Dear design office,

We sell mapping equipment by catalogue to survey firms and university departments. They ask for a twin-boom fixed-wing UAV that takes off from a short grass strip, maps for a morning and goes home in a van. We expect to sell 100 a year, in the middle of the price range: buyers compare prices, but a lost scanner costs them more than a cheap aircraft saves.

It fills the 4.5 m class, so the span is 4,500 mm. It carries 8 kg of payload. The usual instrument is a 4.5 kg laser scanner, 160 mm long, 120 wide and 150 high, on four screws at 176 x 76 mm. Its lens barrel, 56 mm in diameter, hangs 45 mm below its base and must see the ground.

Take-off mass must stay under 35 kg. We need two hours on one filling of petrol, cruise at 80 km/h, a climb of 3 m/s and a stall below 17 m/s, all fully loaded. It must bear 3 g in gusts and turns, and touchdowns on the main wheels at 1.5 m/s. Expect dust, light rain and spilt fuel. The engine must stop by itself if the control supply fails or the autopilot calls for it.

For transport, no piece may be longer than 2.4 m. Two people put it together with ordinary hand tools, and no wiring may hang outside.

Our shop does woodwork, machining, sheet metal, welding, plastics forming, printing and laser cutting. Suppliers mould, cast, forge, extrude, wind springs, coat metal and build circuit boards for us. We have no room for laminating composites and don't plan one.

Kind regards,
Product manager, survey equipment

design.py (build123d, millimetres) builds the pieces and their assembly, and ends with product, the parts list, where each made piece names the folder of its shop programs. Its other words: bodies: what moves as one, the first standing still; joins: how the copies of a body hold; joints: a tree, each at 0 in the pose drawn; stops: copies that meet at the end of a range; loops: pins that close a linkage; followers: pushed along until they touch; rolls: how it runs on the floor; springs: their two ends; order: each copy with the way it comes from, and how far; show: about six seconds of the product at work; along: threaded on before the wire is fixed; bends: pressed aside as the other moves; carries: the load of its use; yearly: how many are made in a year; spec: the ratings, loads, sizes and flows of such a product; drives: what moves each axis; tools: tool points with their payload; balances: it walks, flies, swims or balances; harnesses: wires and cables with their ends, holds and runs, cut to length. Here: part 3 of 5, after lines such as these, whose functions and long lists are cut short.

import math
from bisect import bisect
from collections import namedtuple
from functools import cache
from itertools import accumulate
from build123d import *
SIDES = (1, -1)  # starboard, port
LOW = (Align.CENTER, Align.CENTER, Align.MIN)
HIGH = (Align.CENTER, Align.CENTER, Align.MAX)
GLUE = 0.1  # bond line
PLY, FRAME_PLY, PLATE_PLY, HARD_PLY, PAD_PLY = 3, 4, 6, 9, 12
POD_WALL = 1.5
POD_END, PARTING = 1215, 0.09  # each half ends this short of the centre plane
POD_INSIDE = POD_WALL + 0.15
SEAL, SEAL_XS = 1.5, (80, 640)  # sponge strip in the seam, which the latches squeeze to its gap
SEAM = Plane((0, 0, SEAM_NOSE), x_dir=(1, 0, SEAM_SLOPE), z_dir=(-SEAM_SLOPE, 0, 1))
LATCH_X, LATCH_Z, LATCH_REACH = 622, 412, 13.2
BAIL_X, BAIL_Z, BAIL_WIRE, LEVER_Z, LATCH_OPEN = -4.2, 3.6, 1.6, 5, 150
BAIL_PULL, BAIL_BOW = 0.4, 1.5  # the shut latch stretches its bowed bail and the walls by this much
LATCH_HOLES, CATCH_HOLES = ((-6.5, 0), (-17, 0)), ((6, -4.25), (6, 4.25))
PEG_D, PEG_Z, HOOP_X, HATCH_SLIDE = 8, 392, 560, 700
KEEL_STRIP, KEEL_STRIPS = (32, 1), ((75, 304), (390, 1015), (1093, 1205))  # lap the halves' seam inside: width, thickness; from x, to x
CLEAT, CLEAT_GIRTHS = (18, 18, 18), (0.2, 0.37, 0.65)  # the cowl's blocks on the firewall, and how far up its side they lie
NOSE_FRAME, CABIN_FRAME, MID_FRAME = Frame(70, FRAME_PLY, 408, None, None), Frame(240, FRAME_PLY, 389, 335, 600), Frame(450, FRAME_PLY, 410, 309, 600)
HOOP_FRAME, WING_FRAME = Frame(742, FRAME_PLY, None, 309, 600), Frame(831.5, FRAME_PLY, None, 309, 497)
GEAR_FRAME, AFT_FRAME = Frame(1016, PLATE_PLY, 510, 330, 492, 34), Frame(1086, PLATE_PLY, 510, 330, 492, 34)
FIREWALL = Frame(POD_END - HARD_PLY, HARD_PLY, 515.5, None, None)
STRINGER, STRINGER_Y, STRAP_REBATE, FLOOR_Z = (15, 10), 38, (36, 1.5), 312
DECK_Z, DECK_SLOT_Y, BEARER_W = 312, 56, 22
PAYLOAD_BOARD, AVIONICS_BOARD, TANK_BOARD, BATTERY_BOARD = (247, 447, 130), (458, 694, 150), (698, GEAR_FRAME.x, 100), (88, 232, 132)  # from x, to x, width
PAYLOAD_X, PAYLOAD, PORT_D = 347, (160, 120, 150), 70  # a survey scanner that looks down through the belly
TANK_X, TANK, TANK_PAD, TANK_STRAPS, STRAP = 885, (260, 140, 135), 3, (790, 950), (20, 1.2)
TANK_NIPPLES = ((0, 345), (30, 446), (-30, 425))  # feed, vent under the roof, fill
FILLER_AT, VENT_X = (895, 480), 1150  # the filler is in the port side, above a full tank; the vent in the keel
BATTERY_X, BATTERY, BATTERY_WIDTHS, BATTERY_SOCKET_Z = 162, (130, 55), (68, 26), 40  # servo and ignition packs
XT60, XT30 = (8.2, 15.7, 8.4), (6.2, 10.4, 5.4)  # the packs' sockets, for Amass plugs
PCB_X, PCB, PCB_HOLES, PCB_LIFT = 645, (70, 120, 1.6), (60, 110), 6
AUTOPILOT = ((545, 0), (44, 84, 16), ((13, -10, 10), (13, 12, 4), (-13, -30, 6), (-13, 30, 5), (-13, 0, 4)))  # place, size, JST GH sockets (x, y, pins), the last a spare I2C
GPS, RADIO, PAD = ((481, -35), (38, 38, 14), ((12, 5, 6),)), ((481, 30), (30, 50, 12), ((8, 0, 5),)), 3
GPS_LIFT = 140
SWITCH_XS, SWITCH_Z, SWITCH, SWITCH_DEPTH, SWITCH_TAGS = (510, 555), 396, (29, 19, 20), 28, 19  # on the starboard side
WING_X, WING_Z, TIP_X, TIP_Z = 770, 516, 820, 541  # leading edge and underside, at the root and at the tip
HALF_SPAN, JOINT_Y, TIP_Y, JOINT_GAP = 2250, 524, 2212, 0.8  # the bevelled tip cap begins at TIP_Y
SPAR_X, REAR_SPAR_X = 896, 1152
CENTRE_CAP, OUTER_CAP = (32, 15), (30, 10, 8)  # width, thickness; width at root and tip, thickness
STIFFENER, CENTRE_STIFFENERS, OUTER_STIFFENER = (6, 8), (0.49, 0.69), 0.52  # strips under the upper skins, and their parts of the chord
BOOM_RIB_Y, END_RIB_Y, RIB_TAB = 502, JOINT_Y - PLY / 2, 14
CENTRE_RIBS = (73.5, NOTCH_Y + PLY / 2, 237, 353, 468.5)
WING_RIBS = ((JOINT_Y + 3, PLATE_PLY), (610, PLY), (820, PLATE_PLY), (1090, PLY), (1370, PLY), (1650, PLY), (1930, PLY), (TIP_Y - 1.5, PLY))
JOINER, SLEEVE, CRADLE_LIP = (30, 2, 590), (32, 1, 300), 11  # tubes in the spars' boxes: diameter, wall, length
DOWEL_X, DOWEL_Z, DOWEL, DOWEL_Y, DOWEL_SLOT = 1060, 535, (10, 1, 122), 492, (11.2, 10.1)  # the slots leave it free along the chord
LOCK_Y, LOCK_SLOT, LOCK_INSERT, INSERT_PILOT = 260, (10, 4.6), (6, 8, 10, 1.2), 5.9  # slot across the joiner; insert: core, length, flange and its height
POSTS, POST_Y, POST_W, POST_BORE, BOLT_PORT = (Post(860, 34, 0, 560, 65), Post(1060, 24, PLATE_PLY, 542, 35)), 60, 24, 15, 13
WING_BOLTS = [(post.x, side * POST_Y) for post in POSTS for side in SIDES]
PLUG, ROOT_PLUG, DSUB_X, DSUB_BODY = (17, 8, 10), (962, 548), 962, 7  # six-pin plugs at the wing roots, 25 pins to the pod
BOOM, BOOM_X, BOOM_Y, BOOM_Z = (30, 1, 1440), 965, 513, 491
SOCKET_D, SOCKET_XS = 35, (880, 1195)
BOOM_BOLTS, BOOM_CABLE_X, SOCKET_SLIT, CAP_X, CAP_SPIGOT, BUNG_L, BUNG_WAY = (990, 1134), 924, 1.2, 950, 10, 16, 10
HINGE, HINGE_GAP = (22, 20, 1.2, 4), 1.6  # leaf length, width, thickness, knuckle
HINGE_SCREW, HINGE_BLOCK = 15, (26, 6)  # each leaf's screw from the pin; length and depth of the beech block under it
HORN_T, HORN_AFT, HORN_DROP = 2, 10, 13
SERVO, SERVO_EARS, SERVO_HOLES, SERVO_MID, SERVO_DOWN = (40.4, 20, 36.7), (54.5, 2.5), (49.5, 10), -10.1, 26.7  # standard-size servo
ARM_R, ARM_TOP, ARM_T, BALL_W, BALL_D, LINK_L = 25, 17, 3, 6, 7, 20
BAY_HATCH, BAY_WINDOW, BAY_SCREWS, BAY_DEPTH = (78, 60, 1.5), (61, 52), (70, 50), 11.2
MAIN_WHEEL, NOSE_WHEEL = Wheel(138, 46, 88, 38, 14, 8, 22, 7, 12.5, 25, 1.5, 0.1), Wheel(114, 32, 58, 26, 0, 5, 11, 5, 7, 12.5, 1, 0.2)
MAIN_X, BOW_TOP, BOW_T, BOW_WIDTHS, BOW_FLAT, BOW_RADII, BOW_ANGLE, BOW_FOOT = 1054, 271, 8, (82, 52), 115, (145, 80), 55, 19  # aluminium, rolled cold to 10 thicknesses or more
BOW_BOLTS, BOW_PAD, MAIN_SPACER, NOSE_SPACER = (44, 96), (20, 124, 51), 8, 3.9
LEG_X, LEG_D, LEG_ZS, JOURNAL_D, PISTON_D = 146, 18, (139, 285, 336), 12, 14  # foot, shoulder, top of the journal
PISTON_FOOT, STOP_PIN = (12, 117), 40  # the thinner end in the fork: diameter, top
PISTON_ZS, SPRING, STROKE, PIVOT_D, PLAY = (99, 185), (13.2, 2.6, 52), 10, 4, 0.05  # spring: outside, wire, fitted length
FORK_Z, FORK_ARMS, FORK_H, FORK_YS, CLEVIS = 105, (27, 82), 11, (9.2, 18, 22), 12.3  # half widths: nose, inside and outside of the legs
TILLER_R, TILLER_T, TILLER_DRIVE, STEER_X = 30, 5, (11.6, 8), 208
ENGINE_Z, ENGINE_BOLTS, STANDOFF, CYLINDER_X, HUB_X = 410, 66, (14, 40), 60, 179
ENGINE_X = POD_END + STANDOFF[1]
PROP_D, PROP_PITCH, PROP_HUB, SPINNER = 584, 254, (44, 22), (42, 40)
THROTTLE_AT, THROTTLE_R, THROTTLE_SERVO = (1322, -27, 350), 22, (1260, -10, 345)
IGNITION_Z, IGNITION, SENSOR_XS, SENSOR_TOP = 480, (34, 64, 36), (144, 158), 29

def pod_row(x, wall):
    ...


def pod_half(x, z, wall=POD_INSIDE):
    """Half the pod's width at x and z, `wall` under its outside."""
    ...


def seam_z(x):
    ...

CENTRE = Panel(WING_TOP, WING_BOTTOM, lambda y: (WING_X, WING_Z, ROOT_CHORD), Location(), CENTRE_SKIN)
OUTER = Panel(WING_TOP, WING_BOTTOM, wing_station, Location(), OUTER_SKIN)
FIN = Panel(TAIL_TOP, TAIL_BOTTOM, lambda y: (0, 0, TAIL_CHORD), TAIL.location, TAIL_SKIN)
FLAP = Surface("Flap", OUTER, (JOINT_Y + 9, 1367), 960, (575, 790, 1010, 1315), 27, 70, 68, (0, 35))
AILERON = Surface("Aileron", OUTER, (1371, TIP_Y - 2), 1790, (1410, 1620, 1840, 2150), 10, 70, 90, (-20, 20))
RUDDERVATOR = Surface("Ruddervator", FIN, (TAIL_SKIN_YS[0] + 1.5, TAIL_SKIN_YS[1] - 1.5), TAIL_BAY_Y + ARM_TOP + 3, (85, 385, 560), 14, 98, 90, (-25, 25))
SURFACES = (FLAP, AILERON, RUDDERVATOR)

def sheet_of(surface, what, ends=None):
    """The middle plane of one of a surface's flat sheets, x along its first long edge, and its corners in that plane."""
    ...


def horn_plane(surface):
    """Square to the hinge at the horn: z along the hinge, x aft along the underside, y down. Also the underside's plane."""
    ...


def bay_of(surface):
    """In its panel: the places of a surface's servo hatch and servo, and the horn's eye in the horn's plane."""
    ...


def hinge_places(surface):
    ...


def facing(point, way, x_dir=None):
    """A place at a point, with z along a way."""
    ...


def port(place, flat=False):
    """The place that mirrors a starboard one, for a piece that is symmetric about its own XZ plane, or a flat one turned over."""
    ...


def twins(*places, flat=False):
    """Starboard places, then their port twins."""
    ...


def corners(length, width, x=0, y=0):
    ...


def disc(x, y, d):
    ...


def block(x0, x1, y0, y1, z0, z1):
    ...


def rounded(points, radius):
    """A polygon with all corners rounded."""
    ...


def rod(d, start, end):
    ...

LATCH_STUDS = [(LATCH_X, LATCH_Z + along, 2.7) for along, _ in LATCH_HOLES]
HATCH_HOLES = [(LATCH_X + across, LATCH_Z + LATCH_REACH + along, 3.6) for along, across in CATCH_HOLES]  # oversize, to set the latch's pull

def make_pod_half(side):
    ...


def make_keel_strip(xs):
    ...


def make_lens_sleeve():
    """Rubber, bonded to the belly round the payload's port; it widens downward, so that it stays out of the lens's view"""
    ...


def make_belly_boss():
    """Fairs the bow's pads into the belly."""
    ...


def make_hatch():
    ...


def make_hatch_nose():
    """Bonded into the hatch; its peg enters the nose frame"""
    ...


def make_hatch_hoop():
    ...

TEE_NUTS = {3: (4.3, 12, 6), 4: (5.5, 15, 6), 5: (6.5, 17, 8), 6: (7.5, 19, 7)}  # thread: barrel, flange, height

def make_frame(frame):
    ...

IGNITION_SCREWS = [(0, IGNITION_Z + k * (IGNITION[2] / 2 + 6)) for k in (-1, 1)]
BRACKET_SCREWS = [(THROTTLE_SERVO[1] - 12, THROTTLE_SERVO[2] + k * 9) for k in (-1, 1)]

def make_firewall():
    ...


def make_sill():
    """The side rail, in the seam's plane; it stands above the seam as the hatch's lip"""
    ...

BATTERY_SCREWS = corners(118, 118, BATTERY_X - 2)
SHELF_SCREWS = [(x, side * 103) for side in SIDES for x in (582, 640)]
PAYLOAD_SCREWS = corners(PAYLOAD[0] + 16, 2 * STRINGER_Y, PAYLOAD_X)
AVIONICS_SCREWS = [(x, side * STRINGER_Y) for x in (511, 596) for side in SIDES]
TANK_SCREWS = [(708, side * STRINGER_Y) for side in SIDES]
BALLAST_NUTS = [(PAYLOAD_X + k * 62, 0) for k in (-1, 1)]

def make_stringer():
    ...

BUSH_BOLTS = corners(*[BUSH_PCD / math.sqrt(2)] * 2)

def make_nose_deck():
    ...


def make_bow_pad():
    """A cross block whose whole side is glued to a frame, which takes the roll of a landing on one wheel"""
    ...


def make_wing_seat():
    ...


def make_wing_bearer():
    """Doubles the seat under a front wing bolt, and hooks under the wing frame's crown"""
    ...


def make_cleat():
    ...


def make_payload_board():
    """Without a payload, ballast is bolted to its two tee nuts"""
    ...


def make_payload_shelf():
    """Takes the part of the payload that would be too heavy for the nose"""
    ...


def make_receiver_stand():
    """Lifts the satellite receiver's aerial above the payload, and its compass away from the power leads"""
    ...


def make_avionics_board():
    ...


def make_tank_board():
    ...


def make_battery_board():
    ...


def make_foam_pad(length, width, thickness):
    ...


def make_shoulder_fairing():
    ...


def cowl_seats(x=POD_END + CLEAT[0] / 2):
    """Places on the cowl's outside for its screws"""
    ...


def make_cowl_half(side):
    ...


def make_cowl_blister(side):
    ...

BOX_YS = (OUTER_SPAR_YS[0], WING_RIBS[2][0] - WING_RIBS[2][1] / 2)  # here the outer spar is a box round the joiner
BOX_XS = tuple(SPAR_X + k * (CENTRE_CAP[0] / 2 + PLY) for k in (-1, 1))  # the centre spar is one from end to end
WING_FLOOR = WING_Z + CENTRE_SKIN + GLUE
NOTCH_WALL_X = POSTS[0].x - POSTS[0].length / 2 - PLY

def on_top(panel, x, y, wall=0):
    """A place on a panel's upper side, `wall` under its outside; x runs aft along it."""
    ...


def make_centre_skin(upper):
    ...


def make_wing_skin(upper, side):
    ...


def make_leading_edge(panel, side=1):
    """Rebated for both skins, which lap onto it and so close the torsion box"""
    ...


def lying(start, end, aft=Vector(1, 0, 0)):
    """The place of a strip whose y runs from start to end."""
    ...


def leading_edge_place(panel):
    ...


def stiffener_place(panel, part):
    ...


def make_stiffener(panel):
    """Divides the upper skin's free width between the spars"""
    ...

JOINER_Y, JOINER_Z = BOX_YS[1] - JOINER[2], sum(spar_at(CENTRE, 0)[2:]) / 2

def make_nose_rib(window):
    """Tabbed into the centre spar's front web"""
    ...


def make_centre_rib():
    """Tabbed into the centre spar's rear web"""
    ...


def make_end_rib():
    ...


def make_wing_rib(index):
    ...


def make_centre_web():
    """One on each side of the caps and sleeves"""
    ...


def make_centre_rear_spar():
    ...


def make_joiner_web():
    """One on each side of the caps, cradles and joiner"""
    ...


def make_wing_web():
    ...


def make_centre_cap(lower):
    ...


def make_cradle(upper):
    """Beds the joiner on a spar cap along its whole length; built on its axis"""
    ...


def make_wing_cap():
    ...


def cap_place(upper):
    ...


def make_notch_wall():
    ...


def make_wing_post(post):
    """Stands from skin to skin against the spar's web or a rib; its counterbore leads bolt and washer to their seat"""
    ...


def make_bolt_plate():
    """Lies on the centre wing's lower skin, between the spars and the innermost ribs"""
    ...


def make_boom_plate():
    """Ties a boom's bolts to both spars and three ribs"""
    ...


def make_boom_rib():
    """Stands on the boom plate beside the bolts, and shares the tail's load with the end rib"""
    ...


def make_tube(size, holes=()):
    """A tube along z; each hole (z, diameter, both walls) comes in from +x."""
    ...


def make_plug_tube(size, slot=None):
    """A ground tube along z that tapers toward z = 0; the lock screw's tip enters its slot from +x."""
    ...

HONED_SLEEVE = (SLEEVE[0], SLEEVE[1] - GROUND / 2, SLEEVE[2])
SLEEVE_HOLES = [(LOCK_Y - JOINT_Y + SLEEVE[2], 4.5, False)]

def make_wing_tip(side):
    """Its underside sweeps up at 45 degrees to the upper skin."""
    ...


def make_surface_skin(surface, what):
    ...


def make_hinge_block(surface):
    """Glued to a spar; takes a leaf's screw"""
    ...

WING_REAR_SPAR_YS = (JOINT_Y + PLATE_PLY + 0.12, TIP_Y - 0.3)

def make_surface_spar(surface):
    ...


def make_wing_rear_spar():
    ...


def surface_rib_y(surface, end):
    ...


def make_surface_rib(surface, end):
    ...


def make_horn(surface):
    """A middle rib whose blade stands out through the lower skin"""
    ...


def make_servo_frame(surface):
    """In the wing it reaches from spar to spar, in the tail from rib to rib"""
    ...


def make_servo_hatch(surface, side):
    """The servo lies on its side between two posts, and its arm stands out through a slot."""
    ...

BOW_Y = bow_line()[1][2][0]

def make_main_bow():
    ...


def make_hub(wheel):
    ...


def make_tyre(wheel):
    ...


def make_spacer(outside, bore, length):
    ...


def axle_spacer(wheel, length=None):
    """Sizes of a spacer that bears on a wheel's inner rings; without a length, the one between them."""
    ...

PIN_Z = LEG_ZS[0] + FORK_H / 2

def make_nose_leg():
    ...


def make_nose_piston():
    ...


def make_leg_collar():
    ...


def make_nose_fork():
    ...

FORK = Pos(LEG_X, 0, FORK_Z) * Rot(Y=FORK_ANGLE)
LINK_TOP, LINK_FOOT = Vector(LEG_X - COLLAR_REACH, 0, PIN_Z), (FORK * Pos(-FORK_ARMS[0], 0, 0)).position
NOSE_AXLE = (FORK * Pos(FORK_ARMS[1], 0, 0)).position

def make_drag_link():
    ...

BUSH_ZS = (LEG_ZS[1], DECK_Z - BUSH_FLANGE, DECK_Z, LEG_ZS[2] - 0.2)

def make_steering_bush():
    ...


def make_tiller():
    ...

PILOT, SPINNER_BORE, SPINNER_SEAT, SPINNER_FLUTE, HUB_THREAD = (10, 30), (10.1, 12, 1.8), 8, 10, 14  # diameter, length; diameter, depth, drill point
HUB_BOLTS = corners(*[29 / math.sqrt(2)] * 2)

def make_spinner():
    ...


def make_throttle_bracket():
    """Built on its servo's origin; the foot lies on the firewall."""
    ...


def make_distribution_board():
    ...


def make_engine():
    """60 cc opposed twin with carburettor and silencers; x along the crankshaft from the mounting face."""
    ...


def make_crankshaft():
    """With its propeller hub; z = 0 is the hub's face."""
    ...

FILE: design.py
def make_throttle_lever():
    with BuildPart() as lever:
        with BuildSketch():
            with Locations((THROTTLE_R / 2, 0)):
                SlotCenterToCenter(THROTTLE_R, 8)
            add(disc(THROTTLE_R, 0, 3), mode=Mode.SUBTRACT)
        extrude(amount=-ARM_T)
        add([rod(5, (0, 0, 0), (0, 0, -19.9)), rod(8, (0, 0, 0), (0, 0, -4.9))])
    return lever.part


def make_propeller():  # elliptic sections, and less twist at the root
    with BuildPart() as blade:
        for r, chord, thick in ((16, 26, 18), (55, 34, 13), (110, 46, 9), (180, 45, 6), (250, 32, 4), (PROP_D / 2, 14, 2)):
            with BuildSketch(Plane.YZ.offset(r)):
                Ellipse(chord / 2, thick / 2, rotation=-min(math.degrees(math.atan(PROP_PITCH / (2 * math.pi * r))), 28))
        loft()
    with BuildPart() as propeller:
        Cylinder(PROP_HUB[0] / 2, PROP_HUB[1], align=LOW)
        with Locations([Pos(Z=PROP_HUB[1] / 2) * Rot(Z=turn) for turn in (0, 180)]):
            add(blade.part)
        add([rod(10.1, (0, 0, 0), (0, 0, 30)), *(rod(5.2, (x, y, -5), (x, y, 30)) for x, y in HUB_BOLTS)], mode=Mode.SUBTRACT)
    return propeller.part


def make_ignition():
    """z stands off the firewall; x is upright."""
    with BuildPart() as unit:
        with BuildSketch():
            SlotOverall(IGNITION[2] + 24, 14)
            add([disc(z - IGNITION_Z, 0, 3.3) for _, z in IGNITION_SCREWS], mode=Mode.SUBTRACT)
        extrude(amount=2)
        with BuildSketch():
            RectangleRounded(IGNITION[2], IGNITION[1], 3)
        extrude(amount=IGNITION[0])
    return unit.part


def make_case(size, sockets):
    """A cased electronic unit with JST GH sockets in its top."""
    with BuildPart() as case:
        with BuildSketch():
            RectangleRounded(*size[:2], 3)
        extrude(amount=size[2])
        for x, y, pins in sockets:
            with Locations((x, y, size[2])):
                Box(4.4, 1.25 * pins + 1.5, 3.2, align=HIGH, mode=Mode.SUBTRACT)
    return case.part


def make_battery(width, socket):
    """With a socket (depth, width, height) in its rear end."""
    with BuildPart() as pack:
        with BuildSketch():
            RectangleRounded(BATTERY[0], width, 3)
        extrude(amount=BATTERY[1])
        with Locations(((BATTERY[0] - socket[0]) / 2, 0, BATTERY_SOCKET_Z)):
            Box(*socket, mode=Mode.SUBTRACT)
            with Locations([(0, side * socket[1] * 0.23, 0) for side in SIDES]):
                Cylinder(socket[2] / 4, socket[0], rotation=(0, 90, 0))
    return pack.part


def tank_section(grow=0, below=0):
    """Across the tank, standing on y = 0; `below` takes in its pad and board."""
    foot, half, top = TANK_BOARD[2] / 2 + grow, TANK[1] / 2 + grow, TANK[2] + grow
    side = [*([(foot, -below - grow)] if below else []), (foot, -grow / 4), (half, 40 - grow / 4), (half, top)]
    face = Face(Wire.make_polygon([*side, *((-x, y) for x, y in side[::-1])]))
    return face.fillet_2d(35 + grow, face.vertices().group_by(Axis.Y)[-1])


TANK_Z = FLOOR_Z + FRAME_PLY + TANK_PAD


def make_tank():
    with BuildPart() as tank:
        extrude(Plane.YZ * tank_section(), amount=TANK[0] / 2, both=True)
        nipples = [Vector(TANK[0] / 2, y, z - TANK_Z) for y, z in TANK_NIPPLES]
        add([piece for p in nipples for piece in (rod(12, p, p + (3, 0, 0)), rod(4, p, p + (12, 0, 0)))])
        extrude(Plane.YZ * Pos(0, 1.2) * tank_section(-2), amount=TANK[0] / 2 - 1.5, both=True, mode=Mode.SUBTRACT)
        add([rod(2.5, p - (3, 0, 0), p + (12, 0, 0)) for p in nipples], mode=Mode.SUBTRACT)
    return tank.part


def make_tank_strap():
    with BuildPart() as strap:
        with BuildSketch(Plane.YZ):
            add(tank_section(STRAP[1], FRAME_PLY + TANK_PAD))
            add(tank_section(0, FRAME_PLY + TANK_PAD), mode=Mode.SUBTRACT)
        extrude(amount=STRAP[0] / 2, both=True)
    return strap.part


def make_battery_strap():
    with BuildPart() as strap:
        with BuildSketch(Plane.YZ):
            RectangleRounded(sum(BATTERY_WIDTHS) + 2 * STRAP[1], BATTERY[1] + PLY + 2 * STRAP[1], STRAP[1])
            Rectangle(sum(BATTERY_WIDTHS), BATTERY[1] + PLY, mode=Mode.SUBTRACT)
        extrude(amount=STRAP[0] / 2, both=True)
    return strap.part


VENT, FILLER_DEPTH = (17, 35), 22  # the vent pipe inside and outside the skin; the filler inside it


def make_vent_pipe():
    """Ends in the free air well below the pod, cowl and engine."""
    with BuildPart() as pipe:
        add([rod(5, (0, 0, 0), (0, 0, VENT[1])), rod(10, (0, 0, 0), (0, 0, 1.5)), rod(6, (0, 0, -8), (0, 0, 0)), rod(4, (0, 0, -VENT[0]), (0, 0, 0))])
        Hole(1.25)
    return pipe.part


def make_filler_valve():
    """Shut until the fuel pump's probe is pushed in."""
    with BuildPart() as valve:
        add([rod(13, (0, 0, 0), (0, 0, 2)), rod(10, (0, 0, -14), (0, 0, 0)), rod(4, (0, 0, -FILLER_DEPTH), (0, 0, 0))])
        chamfer(valve.edges().sort_by(Axis.Z)[-1], 0.8)
        add([rod(5, (0, 0, -1), (0, 0, 2)), rod(2.5, (0, 0, -FILLER_DEPTH), (0, 0, -6))], mode=Mode.SUBTRACT)
    return valve.part


def make_seam_seal():
    """In the seam's plane, along the pod's edge."""
    xs = range(SEAL_XS[0], SEAL_XS[1] + 1, 20)
    with BuildPart() as seal:
        with BuildSketch():
            with BuildLine():
                outer, inner = (Spline([(x / SEAM.x_dir.X, pod_half(x, seam_z(x), wall)) for x in xs]) for wall in (0, POD_WALL))
                add([outer, inner, *(Edge.make_line(outer @ end, inner @ end) for end in (0, 1))])
            make_face()
        extrude(amount=SEAL / 2, both=True)
    return seal.part


def make_payload():
    with BuildPart() as payload:
        with BuildSketch():
            RectangleRounded(PAYLOAD[0] + 30, 2 * STRINGER_Y + 16, 6)
            add([disc(x - PAYLOAD_X, y, 3.3) for x, y in PAYLOAD_SCREWS], mode=Mode.SUBTRACT)
        extrude(amount=3)
        with BuildSketch():
            RectangleRounded(*PAYLOAD[:2], 12)
        extrude(amount=PAYLOAD[2])
        fillet(payload.edges().group_by(Axis.Z)[-1], 10)
        Cylinder(28, 45, align=HIGH)
    return payload.part


def make_servo_case():
    top = SERVO[2] - SERVO_DOWN
    with BuildPart() as case:
        with BuildSketch(Plane.XY.offset(-SERVO_DOWN)):
            with Locations((SERVO_MID, 0)):
                RectangleRounded(*SERVO[:2], 1)
        extrude(amount=SERVO[2])
        with BuildSketch():
            with Locations((SERVO_MID, 0)):
                RectangleRounded(SERVO_EARS[0], SERVO[1], 1.6)
                with Locations(corners(*SERVO_HOLES)):
                    Circle(1.65, mode=Mode.SUBTRACT)  # the eyelets' bore
        extrude(amount=SERVO_EARS[1])
        add(rod(13, (0, 0, top), (0, 0, top + 1.6)))
        add(rod(6, (0, 0, top - 6), (0, 0, top + 2)), mode=Mode.SUBTRACT)
    return case.part


def make_servo_arm():
    """The output shaft with its aluminium arm, screwed on the 25-tooth spline."""
    with BuildPart() as arm:
        with BuildSketch(Plane.XY.offset(ARM_TOP)):
            Circle(5.5)
            with Locations((ARM_R / 2, 0)):
                SlotCenterToCenter(ARM_R, 7)
            add(disc(ARM_R, 0, 3), mode=Mode.SUBTRACT)
        extrude(amount=-ARM_T)
        add([rod(5.9, (0, 0, SERVO[2] - SERVO_DOWN - 5.9), (0, 0, ARM_TOP)), rod(9, (0, 0, 11.8), (0, 0, ARM_TOP)), rod(5.4, (0, 0, ARM_TOP), (0, 0, ARM_TOP + 1.5))])
    return arm.part

def make_link_socket():
    with BuildPart() as socket:
        Cylinder(5, 4)
        add(rod(5.2, (4.2, 0, 0), (LINK_L, 0, 0)))
        Sphere(BALL_D / 2 + 0.05, mode=Mode.SUBTRACT)
        add(rod(3, (7, 0, 0), (LINK_L, 0, 0)), mode=Mode.SUBTRACT)
    return socket.part


def make_link_ball():
    with BuildPart() as ball:
        Sphere(BALL_D / 2)
        Box(BALL_D + 1, BALL_D + 1, BALL_W, mode=Mode.INTERSECT)
        Cylinder(2.4, BALL_W)
        Hole(1.525)
    return ball.part


def make_hinge_leaf(moving):
    """The pin lies along y; the fixed leaf has the pin and the outer knuckles."""
    length, width, thickness, knuckle = HINGE
    way, r = (1 if moving else -1), knuckle / 2
    with BuildPart() as leaf:
        add(block(*sorted((way * (r + 0.4), way * length)), -width / 2, width / 2, r - thickness, r))
        for y0, y1 in ([(-4.9, 4.9)] if moving else [(-width / 2, -5), (5, width / 2)]):
            add([rod(knuckle, (0, y0, 0), (0, y1, 0)), block(*sorted((0, way * knuckle)), y0, y1, r - thickness, r)])
        add(rod(1.6 if moving else 1.5, (0, -6, 0), (0, 6, 0)), mode=Mode.SUBTRACT if moving else Mode.ADD)
        with Locations((way * HINGE_SCREW, 0, r)):
            CounterSinkHole(1.05, 2, counter_sink_angle=90)
            with GridLocations(0, 12, 1, 2):  # the epoxy keys through these
                Hole(1.5)
    return leaf.part


def make_connector(male):
    """Six-pin MPX connector; the mating face is z = 0 and the body lies above it."""
    with BuildPart() as connector:
        Box(*PLUG, align=LOW)
        with GridLocations(4.5, 3.5, 3, 2):
            if male:
                Cylinder(0.9, 5, align=HIGH)
            else:
                Cylinder(0.92, 6, align=LOW, mode=Mode.SUBTRACT)
    return connector.part


def make_dsub(male):
    """25-pin D-sub, long along y; z = 0 is the face of the flange that lies on the plywood."""
    with BuildPart() as dsub:
        Box(12.5, 53, 0.5, align=LOW)
        Box(11, 42, DSUB_BODY, align=LOW if male else HIGH)
        with BuildSketch():
            Trapezoid(40.4 if male else 39, 9.2 if male else 8, 80, rotation=90)
            if male:
                Trapezoid(39.1, 8.1, 80, rotation=90, mode=Mode.SUBTRACT)
        extrude(amount=-5.8 if male else 6.6)
    return dsub.part


def make_switch():
    """Toggle switch; z = 0 is the shoulder that lies inside the wall."""
    with BuildPart() as switch:
        with Locations((0, 0, -1)):
            Box(*SWITCH, align=HIGH)
            with GridLocations(SWITCH_TAGS, 0, 2, 1):
                Box(0.8, 6.3, SWITCH_DEPTH - 1, align=HIGH)
        add([rod(15, (0, 0, -1), (0, 0, 0)), rod(12, (0, 0, 0), (0, 0, 11)), rod(5, (0, 0, 9), (2.6, 0, 28))])
    return switch.part


def make_latch_base():
    """Toggle latch, 40 long: the back lies on z = 0 and the bail reaches toward +x."""
    with BuildPart() as base:
        add([block(-21, 3, -4.5, 4.5, 0, 0.8), block(-21, -20.2, -3, 3, 0, 5.5)])  # the shut lever lies on the turned-up end
        add([cheek for y in (-4.5, 3.7) for cheek in (block(-2.5, 2.5, y, y + 0.8, 0, LEVER_Z), rod(5, (0, y, LEVER_Z), (0, y + 0.8, LEVER_Z)))])
        add([rod(2.5, (x, y, 0), (x, y, -6)) for x, y in LATCH_HOLES])  # welded studs
        add(rod(2.1, (0, -6, LEVER_Z), (0, 6, LEVER_Z)), mode=Mode.SUBTRACT)
    return base.part


def make_latch_lever():
    """With its rivet, shut past centre."""
    with BuildPart() as lever:
        with BuildSketch(Plane.XZ):
            add(rounded([(-25, 3.4), (3.5, 1.5), (3.5, 8.8), (-8, 8.8), (-25, 5.6)], 0.9))
        extrude(amount=5.5, both=True)
        with BuildSketch(Plane.XZ):
            Polygon((-26, 0), (4, 0), (4, 8), (-8, 8), (-26, 4.6), align=None)
        extrude(amount=4.6, both=True, mode=Mode.SUBTRACT)
        add(rod(2, (0, -5.5, LEVER_Z), (0, 5.5, LEVER_Z)))
        add(rod(BAIL_WIRE + 0.1, (BAIL_X, -6, BAIL_Z), (BAIL_X, 6, BAIL_Z)), mode=Mode.SUBTRACT)
    return lever.part


def make_latch_bail():
    """Spring wire, drawn at its free length; its ends are sprung into the lever."""
    reach = LATCH_REACH - BAIL_PULL + BAIL_WIRE / 2
    half = [(BAIL_X, 3.5), (BAIL_X, 7), ((BAIL_X + reach) / 2, 7 + BAIL_BOW), (reach, 7)]
    with BuildPart() as bail:
        with BuildLine(Plane.XY.offset(BAIL_Z)) as path:
            FilletPolyline(*half, *((x, -y) for x, y in half[::-1]), radius=1.3)
        with BuildSketch(Plane((*half[0], BAIL_Z), z_dir=(0, 1, 0))):
            Circle(BAIL_WIRE / 2)
        sweep(path=path.line)
    return bail.part


def make_latch_catch():
    with BuildPart() as catch:
        with BuildSketch():
            with Locations((4.4, 0)):
                RectangleRounded(10.4, 15, 2.5)
            add([disc(x, y, 2.7) for x, y in CATCH_HOLES], mode=Mode.SUBTRACT)
        extrude(amount=0.8)
        add([block(-0.8, 0, -3.75, 3.75, 0, 5.4), block(-0.8, 1.8, -3.75, 3.75, 4.6, 5.4)])
    return catch.part


def make_bearing_ring(wheel, outer):
    """Flanged ball bearing; the flange lies above z = 0."""
    race = wheel.race
    with BuildPart() as ring:
        add(rod(wheel.bearing_d if outer else race, (0, 0, wheel.flange - wheel.bearing_w), (0, 0, wheel.flange)))
        if outer:
            Cylinder(wheel.flange_d / 2, wheel.flange, align=LOW)
            with Locations((0, 0, wheel.flange), (0, 0, wheel.flange - wheel.bearing_w)):
                Cylinder(wheel.bearing_d / 2 - 0.7, 0.6, mode=Mode.SUBTRACT)  # the shields lie back
        Hole((race + 0.1 if outer else wheel.axle) / 2)
        with Locations((0, 0, wheel.flange - wheel.bearing_w / 2)):  # the row of balls
            Torus(race / 2 + 0.2, 0.8 + 0.04 * outer, mode=Mode.SUBTRACT if outer else Mode.ADD)
    return ring.part


BUTTON_HEADS = {2.5: (4.7, 1.4, 1.5), 3: (5.7, 1.65, 2), 4: (7.6, 2.2, 2.5), 5: (9.5, 2.75, 3), 6: (10.5, 3.3, 4)}  # ISO 7380: head, height, key
LOCK_NUTS = {3: (5.5, 2.4, 4), 4: (7, 3.2, 5), 5: (8, 4.7, 6.2), 8: (13, 6.8, 9.2)}  # ISO 10511: across flats, hexagon, height
WASHERS = {4: (12, 4.3, 1), 6: (12, 6.4, 1.6)}  # ISO 7093, ISO 7089
PAN_HEADS = {2.2: (4.2, 1.8), 2.9: (5.5, 2.4)}


def make_button_screw(d, length):
    head, height, key = BUTTON_HEADS[d]
    with BuildPart() as screw:
        with BuildSketch(Plane.XZ):
            with BuildLine():
                Polyline((key * 0.65, height), (0, height), (0, -length), (d * 0.38, -length), (d / 2, d * 0.12 - length), (d / 2, 0), (head / 2, 0), (head / 2, height * 0.15))
                RadiusArc((head / 2, height * 0.15), (key * 0.65, height), -head * 0.6)
            make_face()
        revolve(axis=Axis.Z)
        with BuildSketch(Plane.XY.offset(height)):
            RegularPolygon(key / 2, 6, major_radius=False)
        extrude(amount=-0.6 * height, mode=Mode.SUBTRACT)
    return screw.part


def make_cap_screw(d, length, head, key):
    with BuildPart() as screw:
        add([rod(head, (0, 0, 0), (0, 0, d)), rod(d, (0, 0, 0), (0, 0, -length))])
        with BuildSketch(Plane.XY.offset(d)):
            RegularPolygon(key / 2, 6, major_radius=False)
        extrude(amount=-0.6 * d, mode=Mode.SUBTRACT)
    return screw.part


def make_tapping_screw(d, length):
    head, height = PAN_HEADS[d]
    with BuildPart() as screw:
        with BuildSketch(Plane.XZ):
            Polygon((0, height), (0, -length), (d * 0.1, -length), (d / 2, d * 0.8 - length), (d / 2, 0), (head / 2, 0), (head / 2, height * 0.58), (head / 3, height), align=None)
        revolve(axis=Axis.Z)
        with Locations(Pos(Z=height), Pos(Z=height) * Rot(Z=90)):
            Box(d, d / 4, height, mode=Mode.SUBTRACT)
    return screw.part


def make_wood_screw(d, length):
    with BuildPart() as screw:
        with BuildSketch(Plane.XZ):
            Polygon((0, 0), (0, -length), (d * 0.05, -length), (d / 2, d * 1.2 - length), (d / 2, -d / 2), (d, 0), align=None)
        revolve(axis=Axis.Z)
        with Locations(Rot(Z=0), Rot(Z=90)):
            Box(d, d / 5, d * 0.7, mode=Mode.SUBTRACT)
    return screw.part


def make_lock_insert():  # without its wood thread
    core, length, flange, rise = LOCK_INSERT
    with BuildPart() as insert:
        add([rod(flange, (0, 0, 0), (0, 0, rise)), rod(core, (0, 0, rise - length), (0, 0, 0))])
        Hole(2)
        with BuildSketch(Plane.XY.offset(rise)):
            RegularPolygon(2.1, 6, major_radius=False)
        extrude(amount=-3, mode=Mode.SUBTRACT)
    return insert.part


def make_blanking_plug():
    with BuildPart() as plug:
        with BuildSketch(Plane.XZ):
            r = BOLT_PORT / 2
            Polygon((0, 0.8), (0, -0.4), (r - 1.2, -0.4), (r - 1.2, -3), (r - 0.4, -3), (r + 0.15, -2), (r + 0.15, 0), (r + 1.5, 0), (r + 0.5, 0.8), align=None)
        revolve(axis=Axis.Z)
    return plug.part


def make_nut(d, flats, hexagon, height):
    with BuildPart() as nut:
        with BuildSketch():
            RegularPolygon(flats / 2, 6, major_radius=False)
        extrude(amount=hexagon)
        Cylinder(flats * 0.46, height, align=LOW)
        Hole(d / 2)
    return nut.part


def make_tee_nut(d):  # without its prongs
    barrel, flange, height = TEE_NUTS[d]
    with BuildPart() as nut:
        add([rod(flange, (0, 0, 0), (0, 0, 1.2)), rod(barrel, (0, 0, 1.2 - height), (0, 0, 0))])
        Hole(d / 2)
    return nut.part


def make_pin(d, length):
    """A dowel pin (z = 0 up) or, with a negative length, a threaded rod."""
    with BuildPart() as pin:
        add(rod(d, (0, 0, 0), (0, 0, length)))
        chamfer(pin.edges().filter_by(GeomType.CIRCLE), d / 10)
    return pin.part


# ---------------------------------------------------------------- places

AFT, FORE, UP, DOWN, OUT = Vector(1, 0, 0), Vector(-1, 0, 0), Vector(0, 0, 1), Vector(0, 0, -1), Vector(0, 1, 0)
FLIP = Rot(X=180)
Linkage = namedtuple("Linkage", "servo arm near far")  # places of the servo, its arm and the two balls of its pushrod


def linkage(servo, angle, eye):
    arm, axis = servo * Rot(Z=angle), Plane(servo).z_dir
    ball = (arm * Pos(ARM_R, 0, ARM_TOP + BALL_W / 2)).position
    return Linkage(servo, arm, facing(ball, axis, eye - ball), facing(eye, axis, ball - eye))


def surface_linkages(surface):
    _, servo, eye = bay_of(surface)
    eye = surface.panel.place * horn_plane(surface)[0].location * Pos(*eye, (HORN_T + BALL_W) / 2)
    starboard = linkage(surface.panel.place * servo, surface.arm, eye.position)
    return starboard, Linkage(*map(port, starboard))


def rod_length(link):
    return 2 * round((link.far.position - link.near.position).length / 2 - 9.5)


def rod_place(link):
    return Pos((link.far.position - link.near.position) / 2) * link.near * Pos(X=rod_length(link) / 2) * Rot(Y=90)


def sheet_places(surface, what, ends=None):
    return twins(surface.panel.place * sheet_of(surface, what, ends)[0].location, flat=True)


def surface_rib_places(surface, *ends):
    return twins(*(surface.panel.place * Pos(Y=surface_rib_y(surface, end)) for end in ends))


def horn_places(surface):
    return twins(surface.panel.place * horn_plane(surface)[0].location, flat=True)


def hinge_block_places(surface):
    return twins(*(hinge * Pos(X=way * HINGE_SCREW) for way in (-1, 1) for hinge in hinge_places(surface)))


def servo_frame_places(surface):
    return twins(BAY_FLOORS[2 * SURFACES.index(surface)] * Pos(Z=PLATE_PLY / 2), flat=True)


def bearing_places(wheel, hubs):
    return [hub * seat for hub in hubs for seat in (Pos(Z=wheel.rim_w / 2 - wheel.dish), Pos(Z=-wheel.rim_w / 2 - wheel.end_gap) * FLIP)]


def spacer_place(wheel, hub):
    return hub * Pos(Z=wheel.bearing_w - wheel.flange - wheel.rim_w / 2 - wheel.end_gap)


def outside_at(x, z, reach):
    """A place on the pod's starboard side that clears the skin within `reach` above and below; x points up."""
    return facing((x, max(pod_half(x, z + k * reach, 0) for k in (-1, 0, 1)), z), OUT, UP)


def inside_at(x, z, reach):
    return facing((x, min(pod_half(x, z + k * reach, POD_WALL) for k in (-1, 1)), z), -OUT, AFT)


THROTTLE = facing(THROTTLE_AT, -OUT, DOWN)
LINKAGES = [*(link for surface in SURFACES for link in surface_linkages(surface)),  # flaps, ailerons, ruddervators, steering, throttle
            linkage(facing((STEER_X, 0, DECK_Z + PAD_PLY), UP, AFT), 90, Vector(LEG_X, TILLER_R, LEG_ZS[2] + TILLER_T + BALL_W / 2)),
            linkage(facing(THROTTLE_SERVO, -OUT, AFT), -90, (THROTTLE * Pos(THROTTLE_R, 0, BALL_W / 2)).position)]
BAYS = [bay for surface in SURFACES for bay in twins(surface.panel.place * bay_of(surface)[0])]
HINGE_ROWS = [row for surface in SURFACES for row in (hinge_places(surface), [*map(port, hinge_places(surface))])]
HINGES = [hinge for row in HINGE_ROWS for hinge in row]
BAY_FLOORS = [bay * Pos(Z=SURFACES[k // 2].panel.skin + GLUE) for k, bay in enumerate(BAYS)]
FINS = twins(FIN.place)
LATCHES = twins(outside_at(LATCH_X, LATCH_Z, 3))
CATCH = outside_at(LATCH_X, LATCH_Z + LATCH_REACH, 0.8)
CLEATS = [seat * Pos(Z=Plane(seat).to_local_coords(rear.position).Z - POD_WALL - 0.7) for seat, rear in zip(cowl_seats(), cowl_seats(POD_END + CLEAT[0]))]
SILL_TOP = SEAM.location * Pos(Z=PLATE_PLY / 2)
BATTERIES = [SILL_TOP * Pos(BATTERY_X, y / 2, PLY) for y in (-BATTERY_WIDTHS[1], BATTERY_WIDTHS[0])]
SWITCHES = [inside_at(x, SWITCH_Z, 7.5) * FLIP for x in SWITCH_XS]
FILLER = port(outside_at(*FILLER_AT, 6.5))
VENT_SEAT = lying(*(Vector(x, 0, pod_row(x, 0)[2]) for x in (VENT_X - 5, VENT_X + 5)), OUT)
PAYLOAD_Z = FLOOR_Z + PLATE_PLY
BOARD_TOP = FLOOR_Z + PLY
LOCKS = twins(Pos(SPAR_X, LOCK_Y, WING_FLOOR) * FLIP)
POST_SEATS = [twins(Pos(post.x, POST_Y, post.seat)) for post in POSTS]
BOOM_SEATS = twins(*(Pos(x, BOOM_Y, BOOM_Z - SOCKET_D / 2 - 0.5) * FLIP for x in BOOM_BOLTS))
BUSH_SEATS = [Pos(LEG_X + x, y, DECK_Z + PAD_PLY) for x, y in BUSH_BOLTS]
MAIN_HUBS = twins(facing((MAIN_X, BOW_Y + MAIN_SPACER + MAIN_WHEEL.flange + MAIN_WHEEL.end_gap + MAIN_WHEEL.rim_w / 2, MAIN_WHEEL.tyre_d / 2), OUT, AFT))
NOSE_MIDDLE = facing(NOSE_AXLE, -OUT, AFT)
NOSE_HUB = NOSE_MIDDLE * Pos(Z=NOSE_WHEEL.end_gap / 2)
PIVOTS = [facing(point, -OUT, AFT) for point in (LINK_TOP, LINK_FOOT, FORK.position)]
PROP = facing((ENGINE_X + HUB_X, 0, ENGINE_Z), AFT, OUT)
ENGINE_FEET = [facing((POD_END, y, z), AFT, OUT) for y, z in corners(ENGINE_BOLTS, ENGINE_BOLTS, 0, ENGINE_Z)]


def at(places, part):
    """Copies of a piece."""
    return [place * part for place in places]


if __name__ == "__main__":
    assembly = Compound(children=[
        Location() * make_pod_half(1),  # Pod half right-1
        Location() * make_pod_half(-1),  # Pod half left-1
        Location() * make_keel_strip(KEEL_STRIPS[0]),  # Nose keel strip-1
        Location() * make_keel_strip(KEEL_STRIPS[1]),  # Cabin keel strip-1
        Location() * make_keel_strip(KEEL_STRIPS[2]),  # Aft keel strip-1
        Pos(X=PAYLOAD_X) * make_lens_sleeve(),  # Lens sleeve-1
        Location() * make_belly_boss(),  # Belly boss-1
        Location() * make_shoulder_fairing(),  # Shoulder fairing-1
        *at(twins(SEAM.location * Pos(Z=SEAL / 2), flat=True), make_seam_seal()),  # Seam seal
        Location() * make_hatch(),  # Hatch-1
        Location() * make_hatch_nose(),  # Hatch nose-1
        Pos(X=HOOP_X) * make_hatch_hoop(),  # Hatch hoop-1
        Location() * make_cowl_half(1),  # Cowl half right-1
        Location() * make_cowl_half(-1),  # Cowl half left-1
        Location() * make_cowl_blister(1),  # Cowl blister right-1
        Location() * make_cowl_blister(-1),  # Cowl blister left-1
        *at(twins(*CLEATS), make_cleat()),  # Cowl cleat
        *at(twins(*(seat * Pos(Z=0.3) for seat in cowl_seats())), make_tapping_screw(2.9, 16)),  # Cowl screw
        *at(LATCHES, make_latch_base()),  # Latch base
        *at(LATCHES, make_latch_lever()),  # Latch lever
        *at(LATCHES, make_latch_bail()),  # Latch bail
        *at(twins(CATCH), make_latch_catch()),  # Latch catch
        *at(twins(*(CATCH * Pos(x, y, 0.8) for x, y in CATCH_HOLES)), make_button_screw(2.5, 5)),  # Catch screw
        *at(twins(*(inside_at(x, z, 2.5) for x, z, _ in LATCH_STUDS + HATCH_HOLES)), make_nut(2.5, 5, 2, 2)),  # Latch nut
        Pos(X=NOSE_FRAME.x) * make_frame(NOSE_FRAME),  # Nose frame-1
        Pos(X=CABIN_FRAME.x) * make_frame(CABIN_FRAME),  # Cabin frame-1
        Pos(X=MID_FRAME.x) * make_frame(MID_FRAME),  # Mid frame-1
        Pos(X=HOOP_FRAME.x) * make_frame(HOOP_FRAME),  # Hoop frame-1
        Pos(X=WING_FRAME.x) * make_frame(WING_FRAME),  # Wing frame-1
        Pos(X=GEAR_FRAME.x) * make_frame(GEAR_FRAME),  # Undercarriage frame-1
        Pos(X=AFT_FRAME.x) * make_frame(AFT_FRAME),  # Aft frame-1
        Pos(X=FIREWALL.x) * make_firewall(),  # Firewall-1
        *at(twins(SEAM.location, flat=True), make_sill()),  # Sill
        *at(twins(Pos(0, STRINGER_Y, FLOOR_Z - STRINGER[1] / 2)), make_stringer()),  # Stringer
        Pos(Z=DECK_Z) * make_nose_deck(),  # Nose deck-1
        *at([Pos(MAIN_X + k * BOW_BOLTS[0] / 2, 0, BOW_TOP + BOW_PAD[2]) for k in (-1, 1)], make_bow_pad()),  # Bow pad
        Pos(Z=WING_Z - PLATE_PLY) * make_wing_seat(),  # Wing seat-1
        *at(twins(Pos(0, POST_Y, WING_Z - PLATE_PLY)), make_wing_bearer()),  # Wing bearer
        *at([Pos(x, y, BOW_TOP + BOW_PAD[2]) for x, y in corners(*BOW_BOLTS, MAIN_X)]
            + [Pos(x, y, WING_Z - PLATE_PLY - PAD_PLY * (x < GEAR_FRAME.x)) * FLIP for x, y in WING_BOLTS]
            + [Pos(x, y, FLOOR_Z) * FLIP for x, y in BALLAST_NUTS], make_tee_nut(6)),  # Tee nut M6
        *at([foot * Pos(Z=-FIREWALL.t) * FLIP for foot in ENGINE_FEET], make_tee_nut(5)),  # Tee nut M5
        *at(twins(*(Pos(x, BOOM_Y, WING_FLOOR + PLATE_PLY) for x in BOOM_BOLTS)), make_tee_nut(4)),  # Tee nut M4

        Pos(Z=FLOOR_Z) * make_payload_board(),  # Payload tray-1
        Pos(Z=FLOOR_Z) * make_avionics_board(),  # Avionics tray-1
        Pos(Z=FLOOR_Z) * make_tank_board(),  # Tank tray-1
        SILL_TOP * make_battery_board(),  # Battery tray-1
        *at([Pos(x, y, FLOOR_Z + t) for screws, t in ((TANK_SCREWS, FRAME_PLY), (AVIONICS_SCREWS, PLY)) for x, y in screws], make_tapping_screw(2.9, 13)),  # Tray screw
        *at([Pos(x, y, PAYLOAD_Z + 3) for x, y in PAYLOAD_SCREWS], make_tapping_screw(2.9, 19)),  # Payload screw
        SILL_TOP * make_payload_shelf(),  # Payload shelf-1
        *at([SILL_TOP * Pos(x, y, FRAME_PLY) for x, y in SHELF_SCREWS], make_button_screw(3, 12)),  # Shelf screw
        *at([SILL_TOP * Pos(x, y, -PLATE_PLY) * FLIP for x, y in SHELF_SCREWS], make_tee_nut(3)),  # Tee nut M3
        *at([SILL_TOP * Pos(x, y, PLY) for x, y in BATTERY_SCREWS], make_tapping_screw(2.9, 9.5)),  # Battery tray screw
        Pos(PAYLOAD_X, 0, PAYLOAD_Z) * make_payload(),  # Payload-1
        Pos(TANK_X, 0, TANK_Z - TANK_PAD) * make_foam_pad(TANK[0], TANK_BOARD[2], TANK_PAD),  # Tank pad-1
        Pos(TANK_X, 0, TANK_Z) * make_tank(),  # Fuel tank-1
        *at([Pos(x, 0, TANK_Z) for x in TANK_STRAPS], make_tank_strap()),  # Tank strap
        VENT_SEAT * make_vent_pipe(),  # Vent pipe-1
        VENT_SEAT * FLIP * Pos(Z=POD_INSIDE + KEEL_STRIP[1] + 0.04) * make_nut(6, 10, 2.5, 2.5),  # Vent nut-1
        FILLER * make_filler_valve(),  # Filler valve-1
        port(inside_at(*FILLER_AT, 6.5)) * make_nut(10, 13, 2.5, 2.5),  # Filler nut-1
        BATTERIES[0] * make_battery(BATTERY_WIDTHS[0], XT60),  # Servo battery-1
        BATTERIES[1] * make_battery(BATTERY_WIDTHS[1], XT30),  # Ignition battery-1
        SILL_TOP * Pos(BATTERY_X, 0, (BATTERY[1] + PLY) / 2) * make_battery_strap(),  # Battery strap-1
        *at(SWITCHES, make_switch()),  # Switch
        *at([outside_at(x, SWITCH_Z, 8) for x in SWITCH_XS], make_nut(12, 14, 2.5, 2.5)),  # Switch nut
        Pos(PCB_X, 0, BOARD_TOP + PCB_LIFT) * make_distribution_board(),  # Distribution board-1
        *at([Pos(x, y, BOARD_TOP) for x, y in corners(*PCB_HOLES, PCB_X)], make_spacer(6, 3.2, PCB_LIFT)),  # Board spacer
        *at([Pos(x, y, BOARD_TOP + PCB_LIFT + PCB[2]) for x, y in corners(*PCB_HOLES, PCB_X)], make_button_screw(3, 16)),  # Board screw
        *at([Pos(x, y, FLOOR_Z) * FLIP for x, y in corners(*PCB_HOLES, PCB_X)], make_nut(3, *LOCK_NUTS[3])),  # Board nut
        Pos(*AUTOPILOT[0], BOARD_TOP) * make_foam_pad(*AUTOPILOT[1][:2], PAD),  # Autopilot pad-1
        Pos(*AUTOPILOT[0], BOARD_TOP + PAD) * make_case(*AUTOPILOT[1:]),  # Autopilot-1
        Pos(*GPS[0], BOARD_TOP) * make_receiver_stand(),  # Receiver stand-1
        Pos(*GPS[0], BOARD_TOP + GPS_LIFT) * make_case(*GPS[1:]),  # Satellite receiver-1
        Pos(*RADIO[0], BOARD_TOP) * make_case(*RADIO[1:]),  # Radio-1

        *at(ENGINE_FEET, make_spacer(STANDOFF[0], 5.5, STANDOFF[1])),  # Engine standoff
        *at([foot * Pos(Z=STANDOFF[1] + 6) for foot in ENGINE_FEET], make_button_screw(5, 60)),  # Engine bolt
        Pos(ENGINE_X, 0, ENGINE_Z) * make_engine(),  # Engine-1
        PROP * make_crankshaft(),  # Crankshaft-1
        THROTTLE * make_throttle_lever(),  # Throttle lever-1
        PROP * make_propeller(),  # Propeller-1
        PROP * Pos(Z=PROP_HUB[1]) * make_spinner(),  # Spinner-1
        *at([PROP * Pos(x, y, PROP_HUB[1] + SPINNER_SEAT) for x, y in HUB_BOLTS], make_cap_screw(5, 40, 8.5, 4)),  # Hub bolt
        facing((POD_END, 0, IGNITION_Z), AFT, UP) * make_ignition(),  # Ignition unit-1
        LINKAGES[7].servo * make_throttle_bracket(),  # Throttle bracket-1
        *at([facing((POD_END + t, y, z), AFT, UP) for t, spots in ((2, IGNITION_SCREWS), (3, BRACKET_SCREWS)) for y, z in spots],
            make_tapping_screw(2.9, 13)),  # Firewall screw

        Pos(X=MAIN_X) * make_main_bow(),  # Main bow-1
        *at([Pos(x, y, BOW_TOP - BOW_T) * FLIP for x, y in corners(*BOW_BOLTS, MAIN_X)], make_button_screw(6, 60)),  # Bow bolt
        *at(MAIN_HUBS, make_hub(MAIN_WHEEL)),  # Main hub
        *at(MAIN_HUBS, make_tyre(MAIN_WHEEL)),  # Main tyre
        *at(bearing_places(MAIN_WHEEL, MAIN_HUBS), make_bearing_ring(MAIN_WHEEL, True)),  # Main bearing outer ring
        *at(bearing_places(MAIN_WHEEL, MAIN_HUBS), make_bearing_ring(MAIN_WHEEL, False)),  # Main bearing inner ring
        *at([spacer_place(MAIN_WHEEL, hub) for hub in MAIN_HUBS], make_spacer(*axle_spacer(MAIN_WHEEL))),  # Main bearing spacer
        *at(twins(facing((MAIN_X, BOW_Y, MAIN_WHEEL.tyre_d / 2), OUT, AFT)), make_spacer(*axle_spacer(MAIN_WHEEL, MAIN_SPACER))),  # Main axle spacer
        *at([hub * Pos(Z=MAIN_WHEEL.rim_w / 2 - MAIN_WHEEL.dish + MAIN_WHEEL.flange) for hub in MAIN_HUBS], make_cap_screw(8, 55, 13, 6)),  # Main axle bolt
        *at(twins(facing((MAIN_X, BOW_Y - BOW_T, MAIN_WHEEL.tyre_d / 2), -OUT, AFT)), make_nut(8, *LOCK_NUTS[8])),  # Main axle nut
        Pos(X=LEG_X) * make_steering_bush(),  # Steering bush-1
        *at(BUSH_SEATS, make_spacer(*WASHERS[4])),  # Bush washer
        *at([seat * Pos(Z=WASHERS[4][2]) for seat in BUSH_SEATS], make_button_screw(4, 30)),  # Bush screw
        *at([facing((LEG_X + x, y, BUSH_ZS[1]), DOWN, (y, -x, 0)) for x, y in BUSH_BOLTS], make_nut(4, *LOCK_NUTS[4])),  # Bush nut
        Pos(X=LEG_X) * make_nose_leg(),  # Nose leg-1
        Pos(X=LEG_X) * make_nose_piston(),  # Nose piston-1
        Pos(LEG_X, 0, PISTON_ZS[1]) * make_tube(SPRING),  # Nose spring-1
        Pos(LEG_X, 0, PIN_Z) * make_leg_collar(),  # Leg collar-1
        facing((LEG_X, -STOP_PIN / 2, PIN_Z), OUT, AFT) * make_pin(PIVOT_D, STOP_PIN),  # Stop pin-1
        FORK * make_nose_fork(),  # Nose fork-1
        facing((LINK_TOP + LINK_FOOT) / 2, OUT, LINK_TOP - LINK_FOOT) * make_drag_link(),  # Drag link-1
        *at([pivot * Pos(Z=FORK_YS[0]) for pivot in PIVOTS], make_button_screw(4, 25)),  # Pivot screw
        *at([pivot * Pos(Z=-FORK_YS[0]) * FLIP for pivot in PIVOTS], make_nut(4, *LOCK_NUTS[4])),  # Pivot nut
        Pos(LEG_X, 0, LEG_ZS[2]) * make_tiller(),  # Tiller-1
        Pos(LEG_X, 0, LEG_ZS[2] + TILLER_T) * make_spacer(*WASHERS[4]),  # Tiller washer-1
        Pos(LEG_X, 0, LEG_ZS[2] + TILLER_T + 1) * make_button_screw(4, 10),  # Tiller screw-1
        NOSE_HUB * make_hub(NOSE_WHEEL),  # Nose hub-1
        NOSE_HUB * make_tyre(NOSE_WHEEL),  # Nose tyre-1
        *at(bearing_places(NOSE_WHEEL, [NOSE_HUB]), make_bearing_ring(NOSE_WHEEL, True)),  # Nose bearing outer ring
        *at(bearing_places(NOSE_WHEEL, [NOSE_HUB]), make_bearing_ring(NOSE_WHEEL, False)),  # Nose bearing inner ring
        spacer_place(NOSE_WHEEL, NOSE_HUB) * make_spacer(*axle_spacer(NOSE_WHEEL)),  # Nose bearing spacer-1
        *at(twins(NOSE_MIDDLE * Pos(Z=FORK_YS[1] - NOSE_SPACER)), make_spacer(*axle_spacer(NOSE_WHEEL, NOSE_SPACER))),  # Nose axle spacer
        NOSE_MIDDLE * Pos(Z=FORK_YS[2]) * make_button_screw(5, 55),  # Nose axle bolt-1
        NOSE_MIDDLE * Pos(Z=-FORK_YS[2]) * FLIP * make_nut(5, *LOCK_NUTS[5]),  # Nose axle nut-1

        Location() * make_centre_skin(True),  # Centre upper skin-1
        Location() * make_centre_skin(False),  # Centre lower skin-1
        *at(twins(leading_edge_place(CENTRE)), make_leading_edge(CENTRE)),  # Centre leading edge
        *at([stiffener_place(CENTRE, part) for part in CENTRE_STIFFENERS], make_stiffener(CENTRE)),  # Centre stiffener
        *at([Pos(X=BOX_XS[0] + PLY / 2), Pos(X=BOX_XS[1] - PLY / 2)], make_centre_web()),  # Centre web
        Pos(X=REAR_SPAR_X) * make_centre_rear_spar(),  # Centre rear spar-1
        Pos(SPAR_X, 0, JOINER_Z) * make_centre_cap(False),  # Centre upper cap-1
        Pos(SPAR_X, 0, JOINER_Z) * FLIP * make_centre_cap(True),  # Centre lower cap-1
        *at(twins(Pos(Y=CENTRE_RIBS[1])), make_nose_rib(False)),  # Notch rib
        *at(twins(*(Pos(Y=y) for y in CENTRE_RIBS[2:])), make_nose_rib(True)),  # Nose rib
        *at(twins(*(Pos(Y=y) for y in CENTRE_RIBS)), make_centre_rib()),  # Centre rib
        *at(twins(Pos(Y=END_RIB_Y)), make_end_rib()),  # End rib
        Pos(X=NOTCH_WALL_X) * make_notch_wall(),  # Notch wall-1
        Pos(Z=WING_FLOOR) * make_bolt_plate(),  # Wing mounting plate-1

        *at(twins(Pos(0, BOOM_Y, WING_FLOOR + PLATE_PLY / 2), flat=True), make_boom_plate()),  # Boom plate
        *at(twins(Pos(Y=BOOM_RIB_Y)), make_boom_rib()),  # Boom rib
        *at(LOCKS, make_lock_insert()),  # Lock insert
        *at([lock * Pos(Z=LOCK_INSERT[3]) for lock in LOCKS], make_button_screw(4, 20)),  # Lock screw
        *at(twins(facing((SPAR_X, JOINT_Y - SLEEVE[2], JOINER_Z), OUT, DOWN)), make_tube(HONED_SLEEVE, SLEEVE_HOLES)),  # Joiner sleeve
        *at(twins(Pos(POSTS[0].x, POST_Y)), make_wing_post(POSTS[0])),  # Front wing post
        *at(twins(Pos(POSTS[1].x, POST_Y)), make_wing_post(POSTS[1])),  # Rear wing post
        *at(POST_SEATS[0] + POST_SEATS[1], make_spacer(*WASHERS[6])),  # Wing washer
        *at([seat * Pos(Z=WASHERS[6][2]) for seat in POST_SEATS[0]], make_cap_screw(6, POSTS[0].bolt, 10, 5)),  # Front wing bolt
        *at([seat * Pos(Z=WASHERS[6][2]) for seat in POST_SEATS[1]], make_cap_screw(6, POSTS[1].bolt, 10, 5)),  # Rear wing bolt
        *at([on_top(CENTRE, x, y) for x, y in WING_BOLTS], make_blanking_plug()),  # Blanking plug
        Pos(DSUB_X, 0, WING_FLOOR + PLATE_PLY) * make_dsub(True),  # Wing plug-1
        Pos(DSUB_X, 0, WING_Z) * make_dsub(False),  # Pod socket-1
        *at(twins(facing((ROOT_PLUG[0], JOINT_Y, ROOT_PLUG[1]), -OUT, AFT)), make_connector(False)),  # Joint socket
        *at(twins(facing((ROOT_PLUG[0], JOINT_Y, ROOT_PLUG[1]), OUT, AFT)), make_connector(True)),  # Joint plug

        Location() * make_wing_skin(True, 1),  # Wing upper skin right-1
        Location() * make_wing_skin(True, -1),  # Wing upper skin left-1
        Location() * make_wing_skin(False, 1),  # Wing lower skin right-1
        Location() * make_wing_skin(False, -1),  # Wing lower skin left-1
        Location() * make_wing_tip(1),  # Wing tip right-1
        Location() * make_wing_tip(-1),  # Wing tip left-1
        leading_edge_place(OUTER) * make_leading_edge(OUTER, 1),  # Wing leading edge right-1
        port(leading_edge_place(OUTER)) * make_leading_edge(OUTER, -1),  # Wing leading edge left-1
        *at(twins(stiffener_place(OUTER, OUTER_STIFFENER)), make_stiffener(OUTER)),  # Wing stiffener
        *at([Pos(X=SPAR_X), Pos(X=SPAR_X) * Rot(Z=180)], make_wing_web()),  # Wing web
        *at([Pos(X=SPAR_X + k * (OUTER_CAP[0] + PLY) / 2) * Rot(Z=turn) for turn in (0, 180) for k in (-1, 1)], make_joiner_web()),  # Joiner web
        *at(twins(facing((SPAR_X, BOX_YS[0], JOINER_Z), UP, OUT)), make_cradle(True)),  # Upper cradle
        *at(twins(facing((SPAR_X, BOX_YS[0], JOINER_Z), DOWN, OUT)), make_cradle(False)),  # Lower cradle
        *at(twins(cap_place(0), cap_place(1), flat=True), make_wing_cap()),  # Wing spar cap
        *at(sheet_places(FLAP, "fixed spar", WING_REAR_SPAR_YS), make_wing_rear_spar()),  # Wing rear spar
        *at(twins(Pos(Y=WING_RIBS[0][0])), make_wing_rib(0)),  # Wing rib A
        *at(twins(Pos(Y=WING_RIBS[1][0])), make_wing_rib(1)),  # Wing rib B
        *at(twins(Pos(Y=WING_RIBS[2][0])), make_wing_rib(2)),  # Wing rib C
        *at(twins(Pos(Y=WING_RIBS[3][0])), make_wing_rib(3)),  # Wing rib D
        *at(twins(Pos(Y=WING_RIBS[4][0])), make_wing_rib(4)),  # Wing rib E
        *at(twins(Pos(Y=WING_RIBS[5][0])), make_wing_rib(5)),  # Wing rib F
        *at(twins(Pos(Y=WING_RIBS[6][0])), make_wing_rib(6)),  # Wing rib G
        *at(twins(Pos(Y=WING_RIBS[7][0])), make_wing_rib(7)),  # Wing rib H
        *at(twins(facing((SPAR_X, JOINER_Y, JOINER_Z), OUT, DOWN)), make_plug_tube(JOINER, LOCK_Y - JOINER_Y)),  # Wing joiner
        *at(twins(facing((DOWEL_X, DOWEL_Y, DOWEL_Z), OUT, DOWN)), make_plug_tube(DOWEL)),  # Locating tube

        *at(sheet_places(FLAP, "upper skin"), make_surface_skin(FLAP, "upper skin")),  # Flap upper skin
        *at(sheet_places(FLAP, "lower skin"), make_surface_skin(FLAP, "lower skin")),  # Flap lower skin
        *at(sheet_places(FLAP, "spar"), make_surface_spar(FLAP)),  # Flap spar
        *at(surface_rib_places(FLAP, 0), make_surface_rib(FLAP, 0)),  # Flap root rib
        *at(surface_rib_places(FLAP, 1), make_surface_rib(FLAP, 1)),  # Flap tip rib
        *at(horn_places(FLAP), make_horn(FLAP)),  # Flap horn
        *at(sheet_places(AILERON, "upper skin"), make_surface_skin(AILERON, "upper skin")),  # Aileron upper skin
        *at(sheet_places(AILERON, "lower skin"), make_surface_skin(AILERON, "lower skin")),  # Aileron lower skin
        *at(sheet_places(AILERON, "spar"), make_surface_spar(AILERON)),  # Aileron spar
        *at(surface_rib_places(AILERON, 0), make_surface_rib(AILERON, 0)),  # Aileron root rib
        *at(surface_rib_places(AILERON, 1), make_surface_rib(AILERON, 1)),  # Aileron tip rib
        *at(horn_places(AILERON), make_horn(AILERON)),  # Aileron horn
        *at(sheet_places(RUDDERVATOR, "upper skin"), make_surface_skin(RUDDERVATOR, "upper skin")),  # Ruddervator upper skin
        *at(sheet_places(RUDDERVATOR, "lower skin"), make_surface_skin(RUDDERVATOR, "lower skin")),  # Ruddervator lower skin
        *at(sheet_places(RUDDERVATOR, "spar"), make_surface_spar(RUDDERVATOR)),  # Ruddervator spar
        *at(surface_rib_places(RUDDERVATOR, 0, 1), make_surface_rib(RUDDERVATOR, 0)),  # Ruddervator rib
        *at(horn_places(RUDDERVATOR), make_horn(RUDDERVATOR)),  # Ruddervator horn
        *at(HINGES, make_hinge_leaf(False)),  # Fixed hinge leaf
        *at(HINGES, make_hinge_leaf(True)),  # Moving hinge leaf
        *at([hinge * Pos(way * HINGE_SCREW, 0, HINGE[3] / 2) for way in (-1, 1) for hinge in HINGES], make_wood_screw(2, 8)),  # Hinge screw
        *at(hinge_block_places(FLAP), make_hinge_block(FLAP)),  # Flap hinge block
        *at(hinge_block_places(AILERON), make_hinge_block(AILERON)),  # Aileron hinge block
        *at(hinge_block_places(RUDDERVATOR), make_hinge_block(RUDDERVATOR)),  # Ruddervator hinge block
        *at(servo_frame_places(FLAP), make_servo_frame(FLAP)),  # Flap servo frame
        *at(servo_frame_places(AILERON), make_servo_frame(AILERON)),  # Aileron servo frame
        *at(servo_frame_places(RUDDERVATOR), make_servo_frame(RUDDERVATOR)),  # Ruddervator servo frame
        *at(BAYS[0:4:2], make_servo_hatch(FLAP, 1)),  # Wing servo cover right
        *at(BAYS[1:4:2], make_servo_hatch(FLAP, -1)),  # Wing servo cover left
        BAYS[4] * make_servo_hatch(RUDDERVATOR, 1),  # Tail servo cover right-1
        BAYS[5] * make_servo_hatch(RUDDERVATOR, -1),  # Tail servo cover left-1
        *at([bay * Pos(x, y, -BAY_HATCH[2]) * FLIP for bay in BAY_FLOORS for x, y in corners(*BAY_SCREWS)], make_tapping_screw(2.2, 6.5)),  # Cover screw
        *at([link.servo for link in LINKAGES], make_servo_case()),  # Servo
        *at([link.arm for link in LINKAGES], make_servo_arm()),  # Servo output
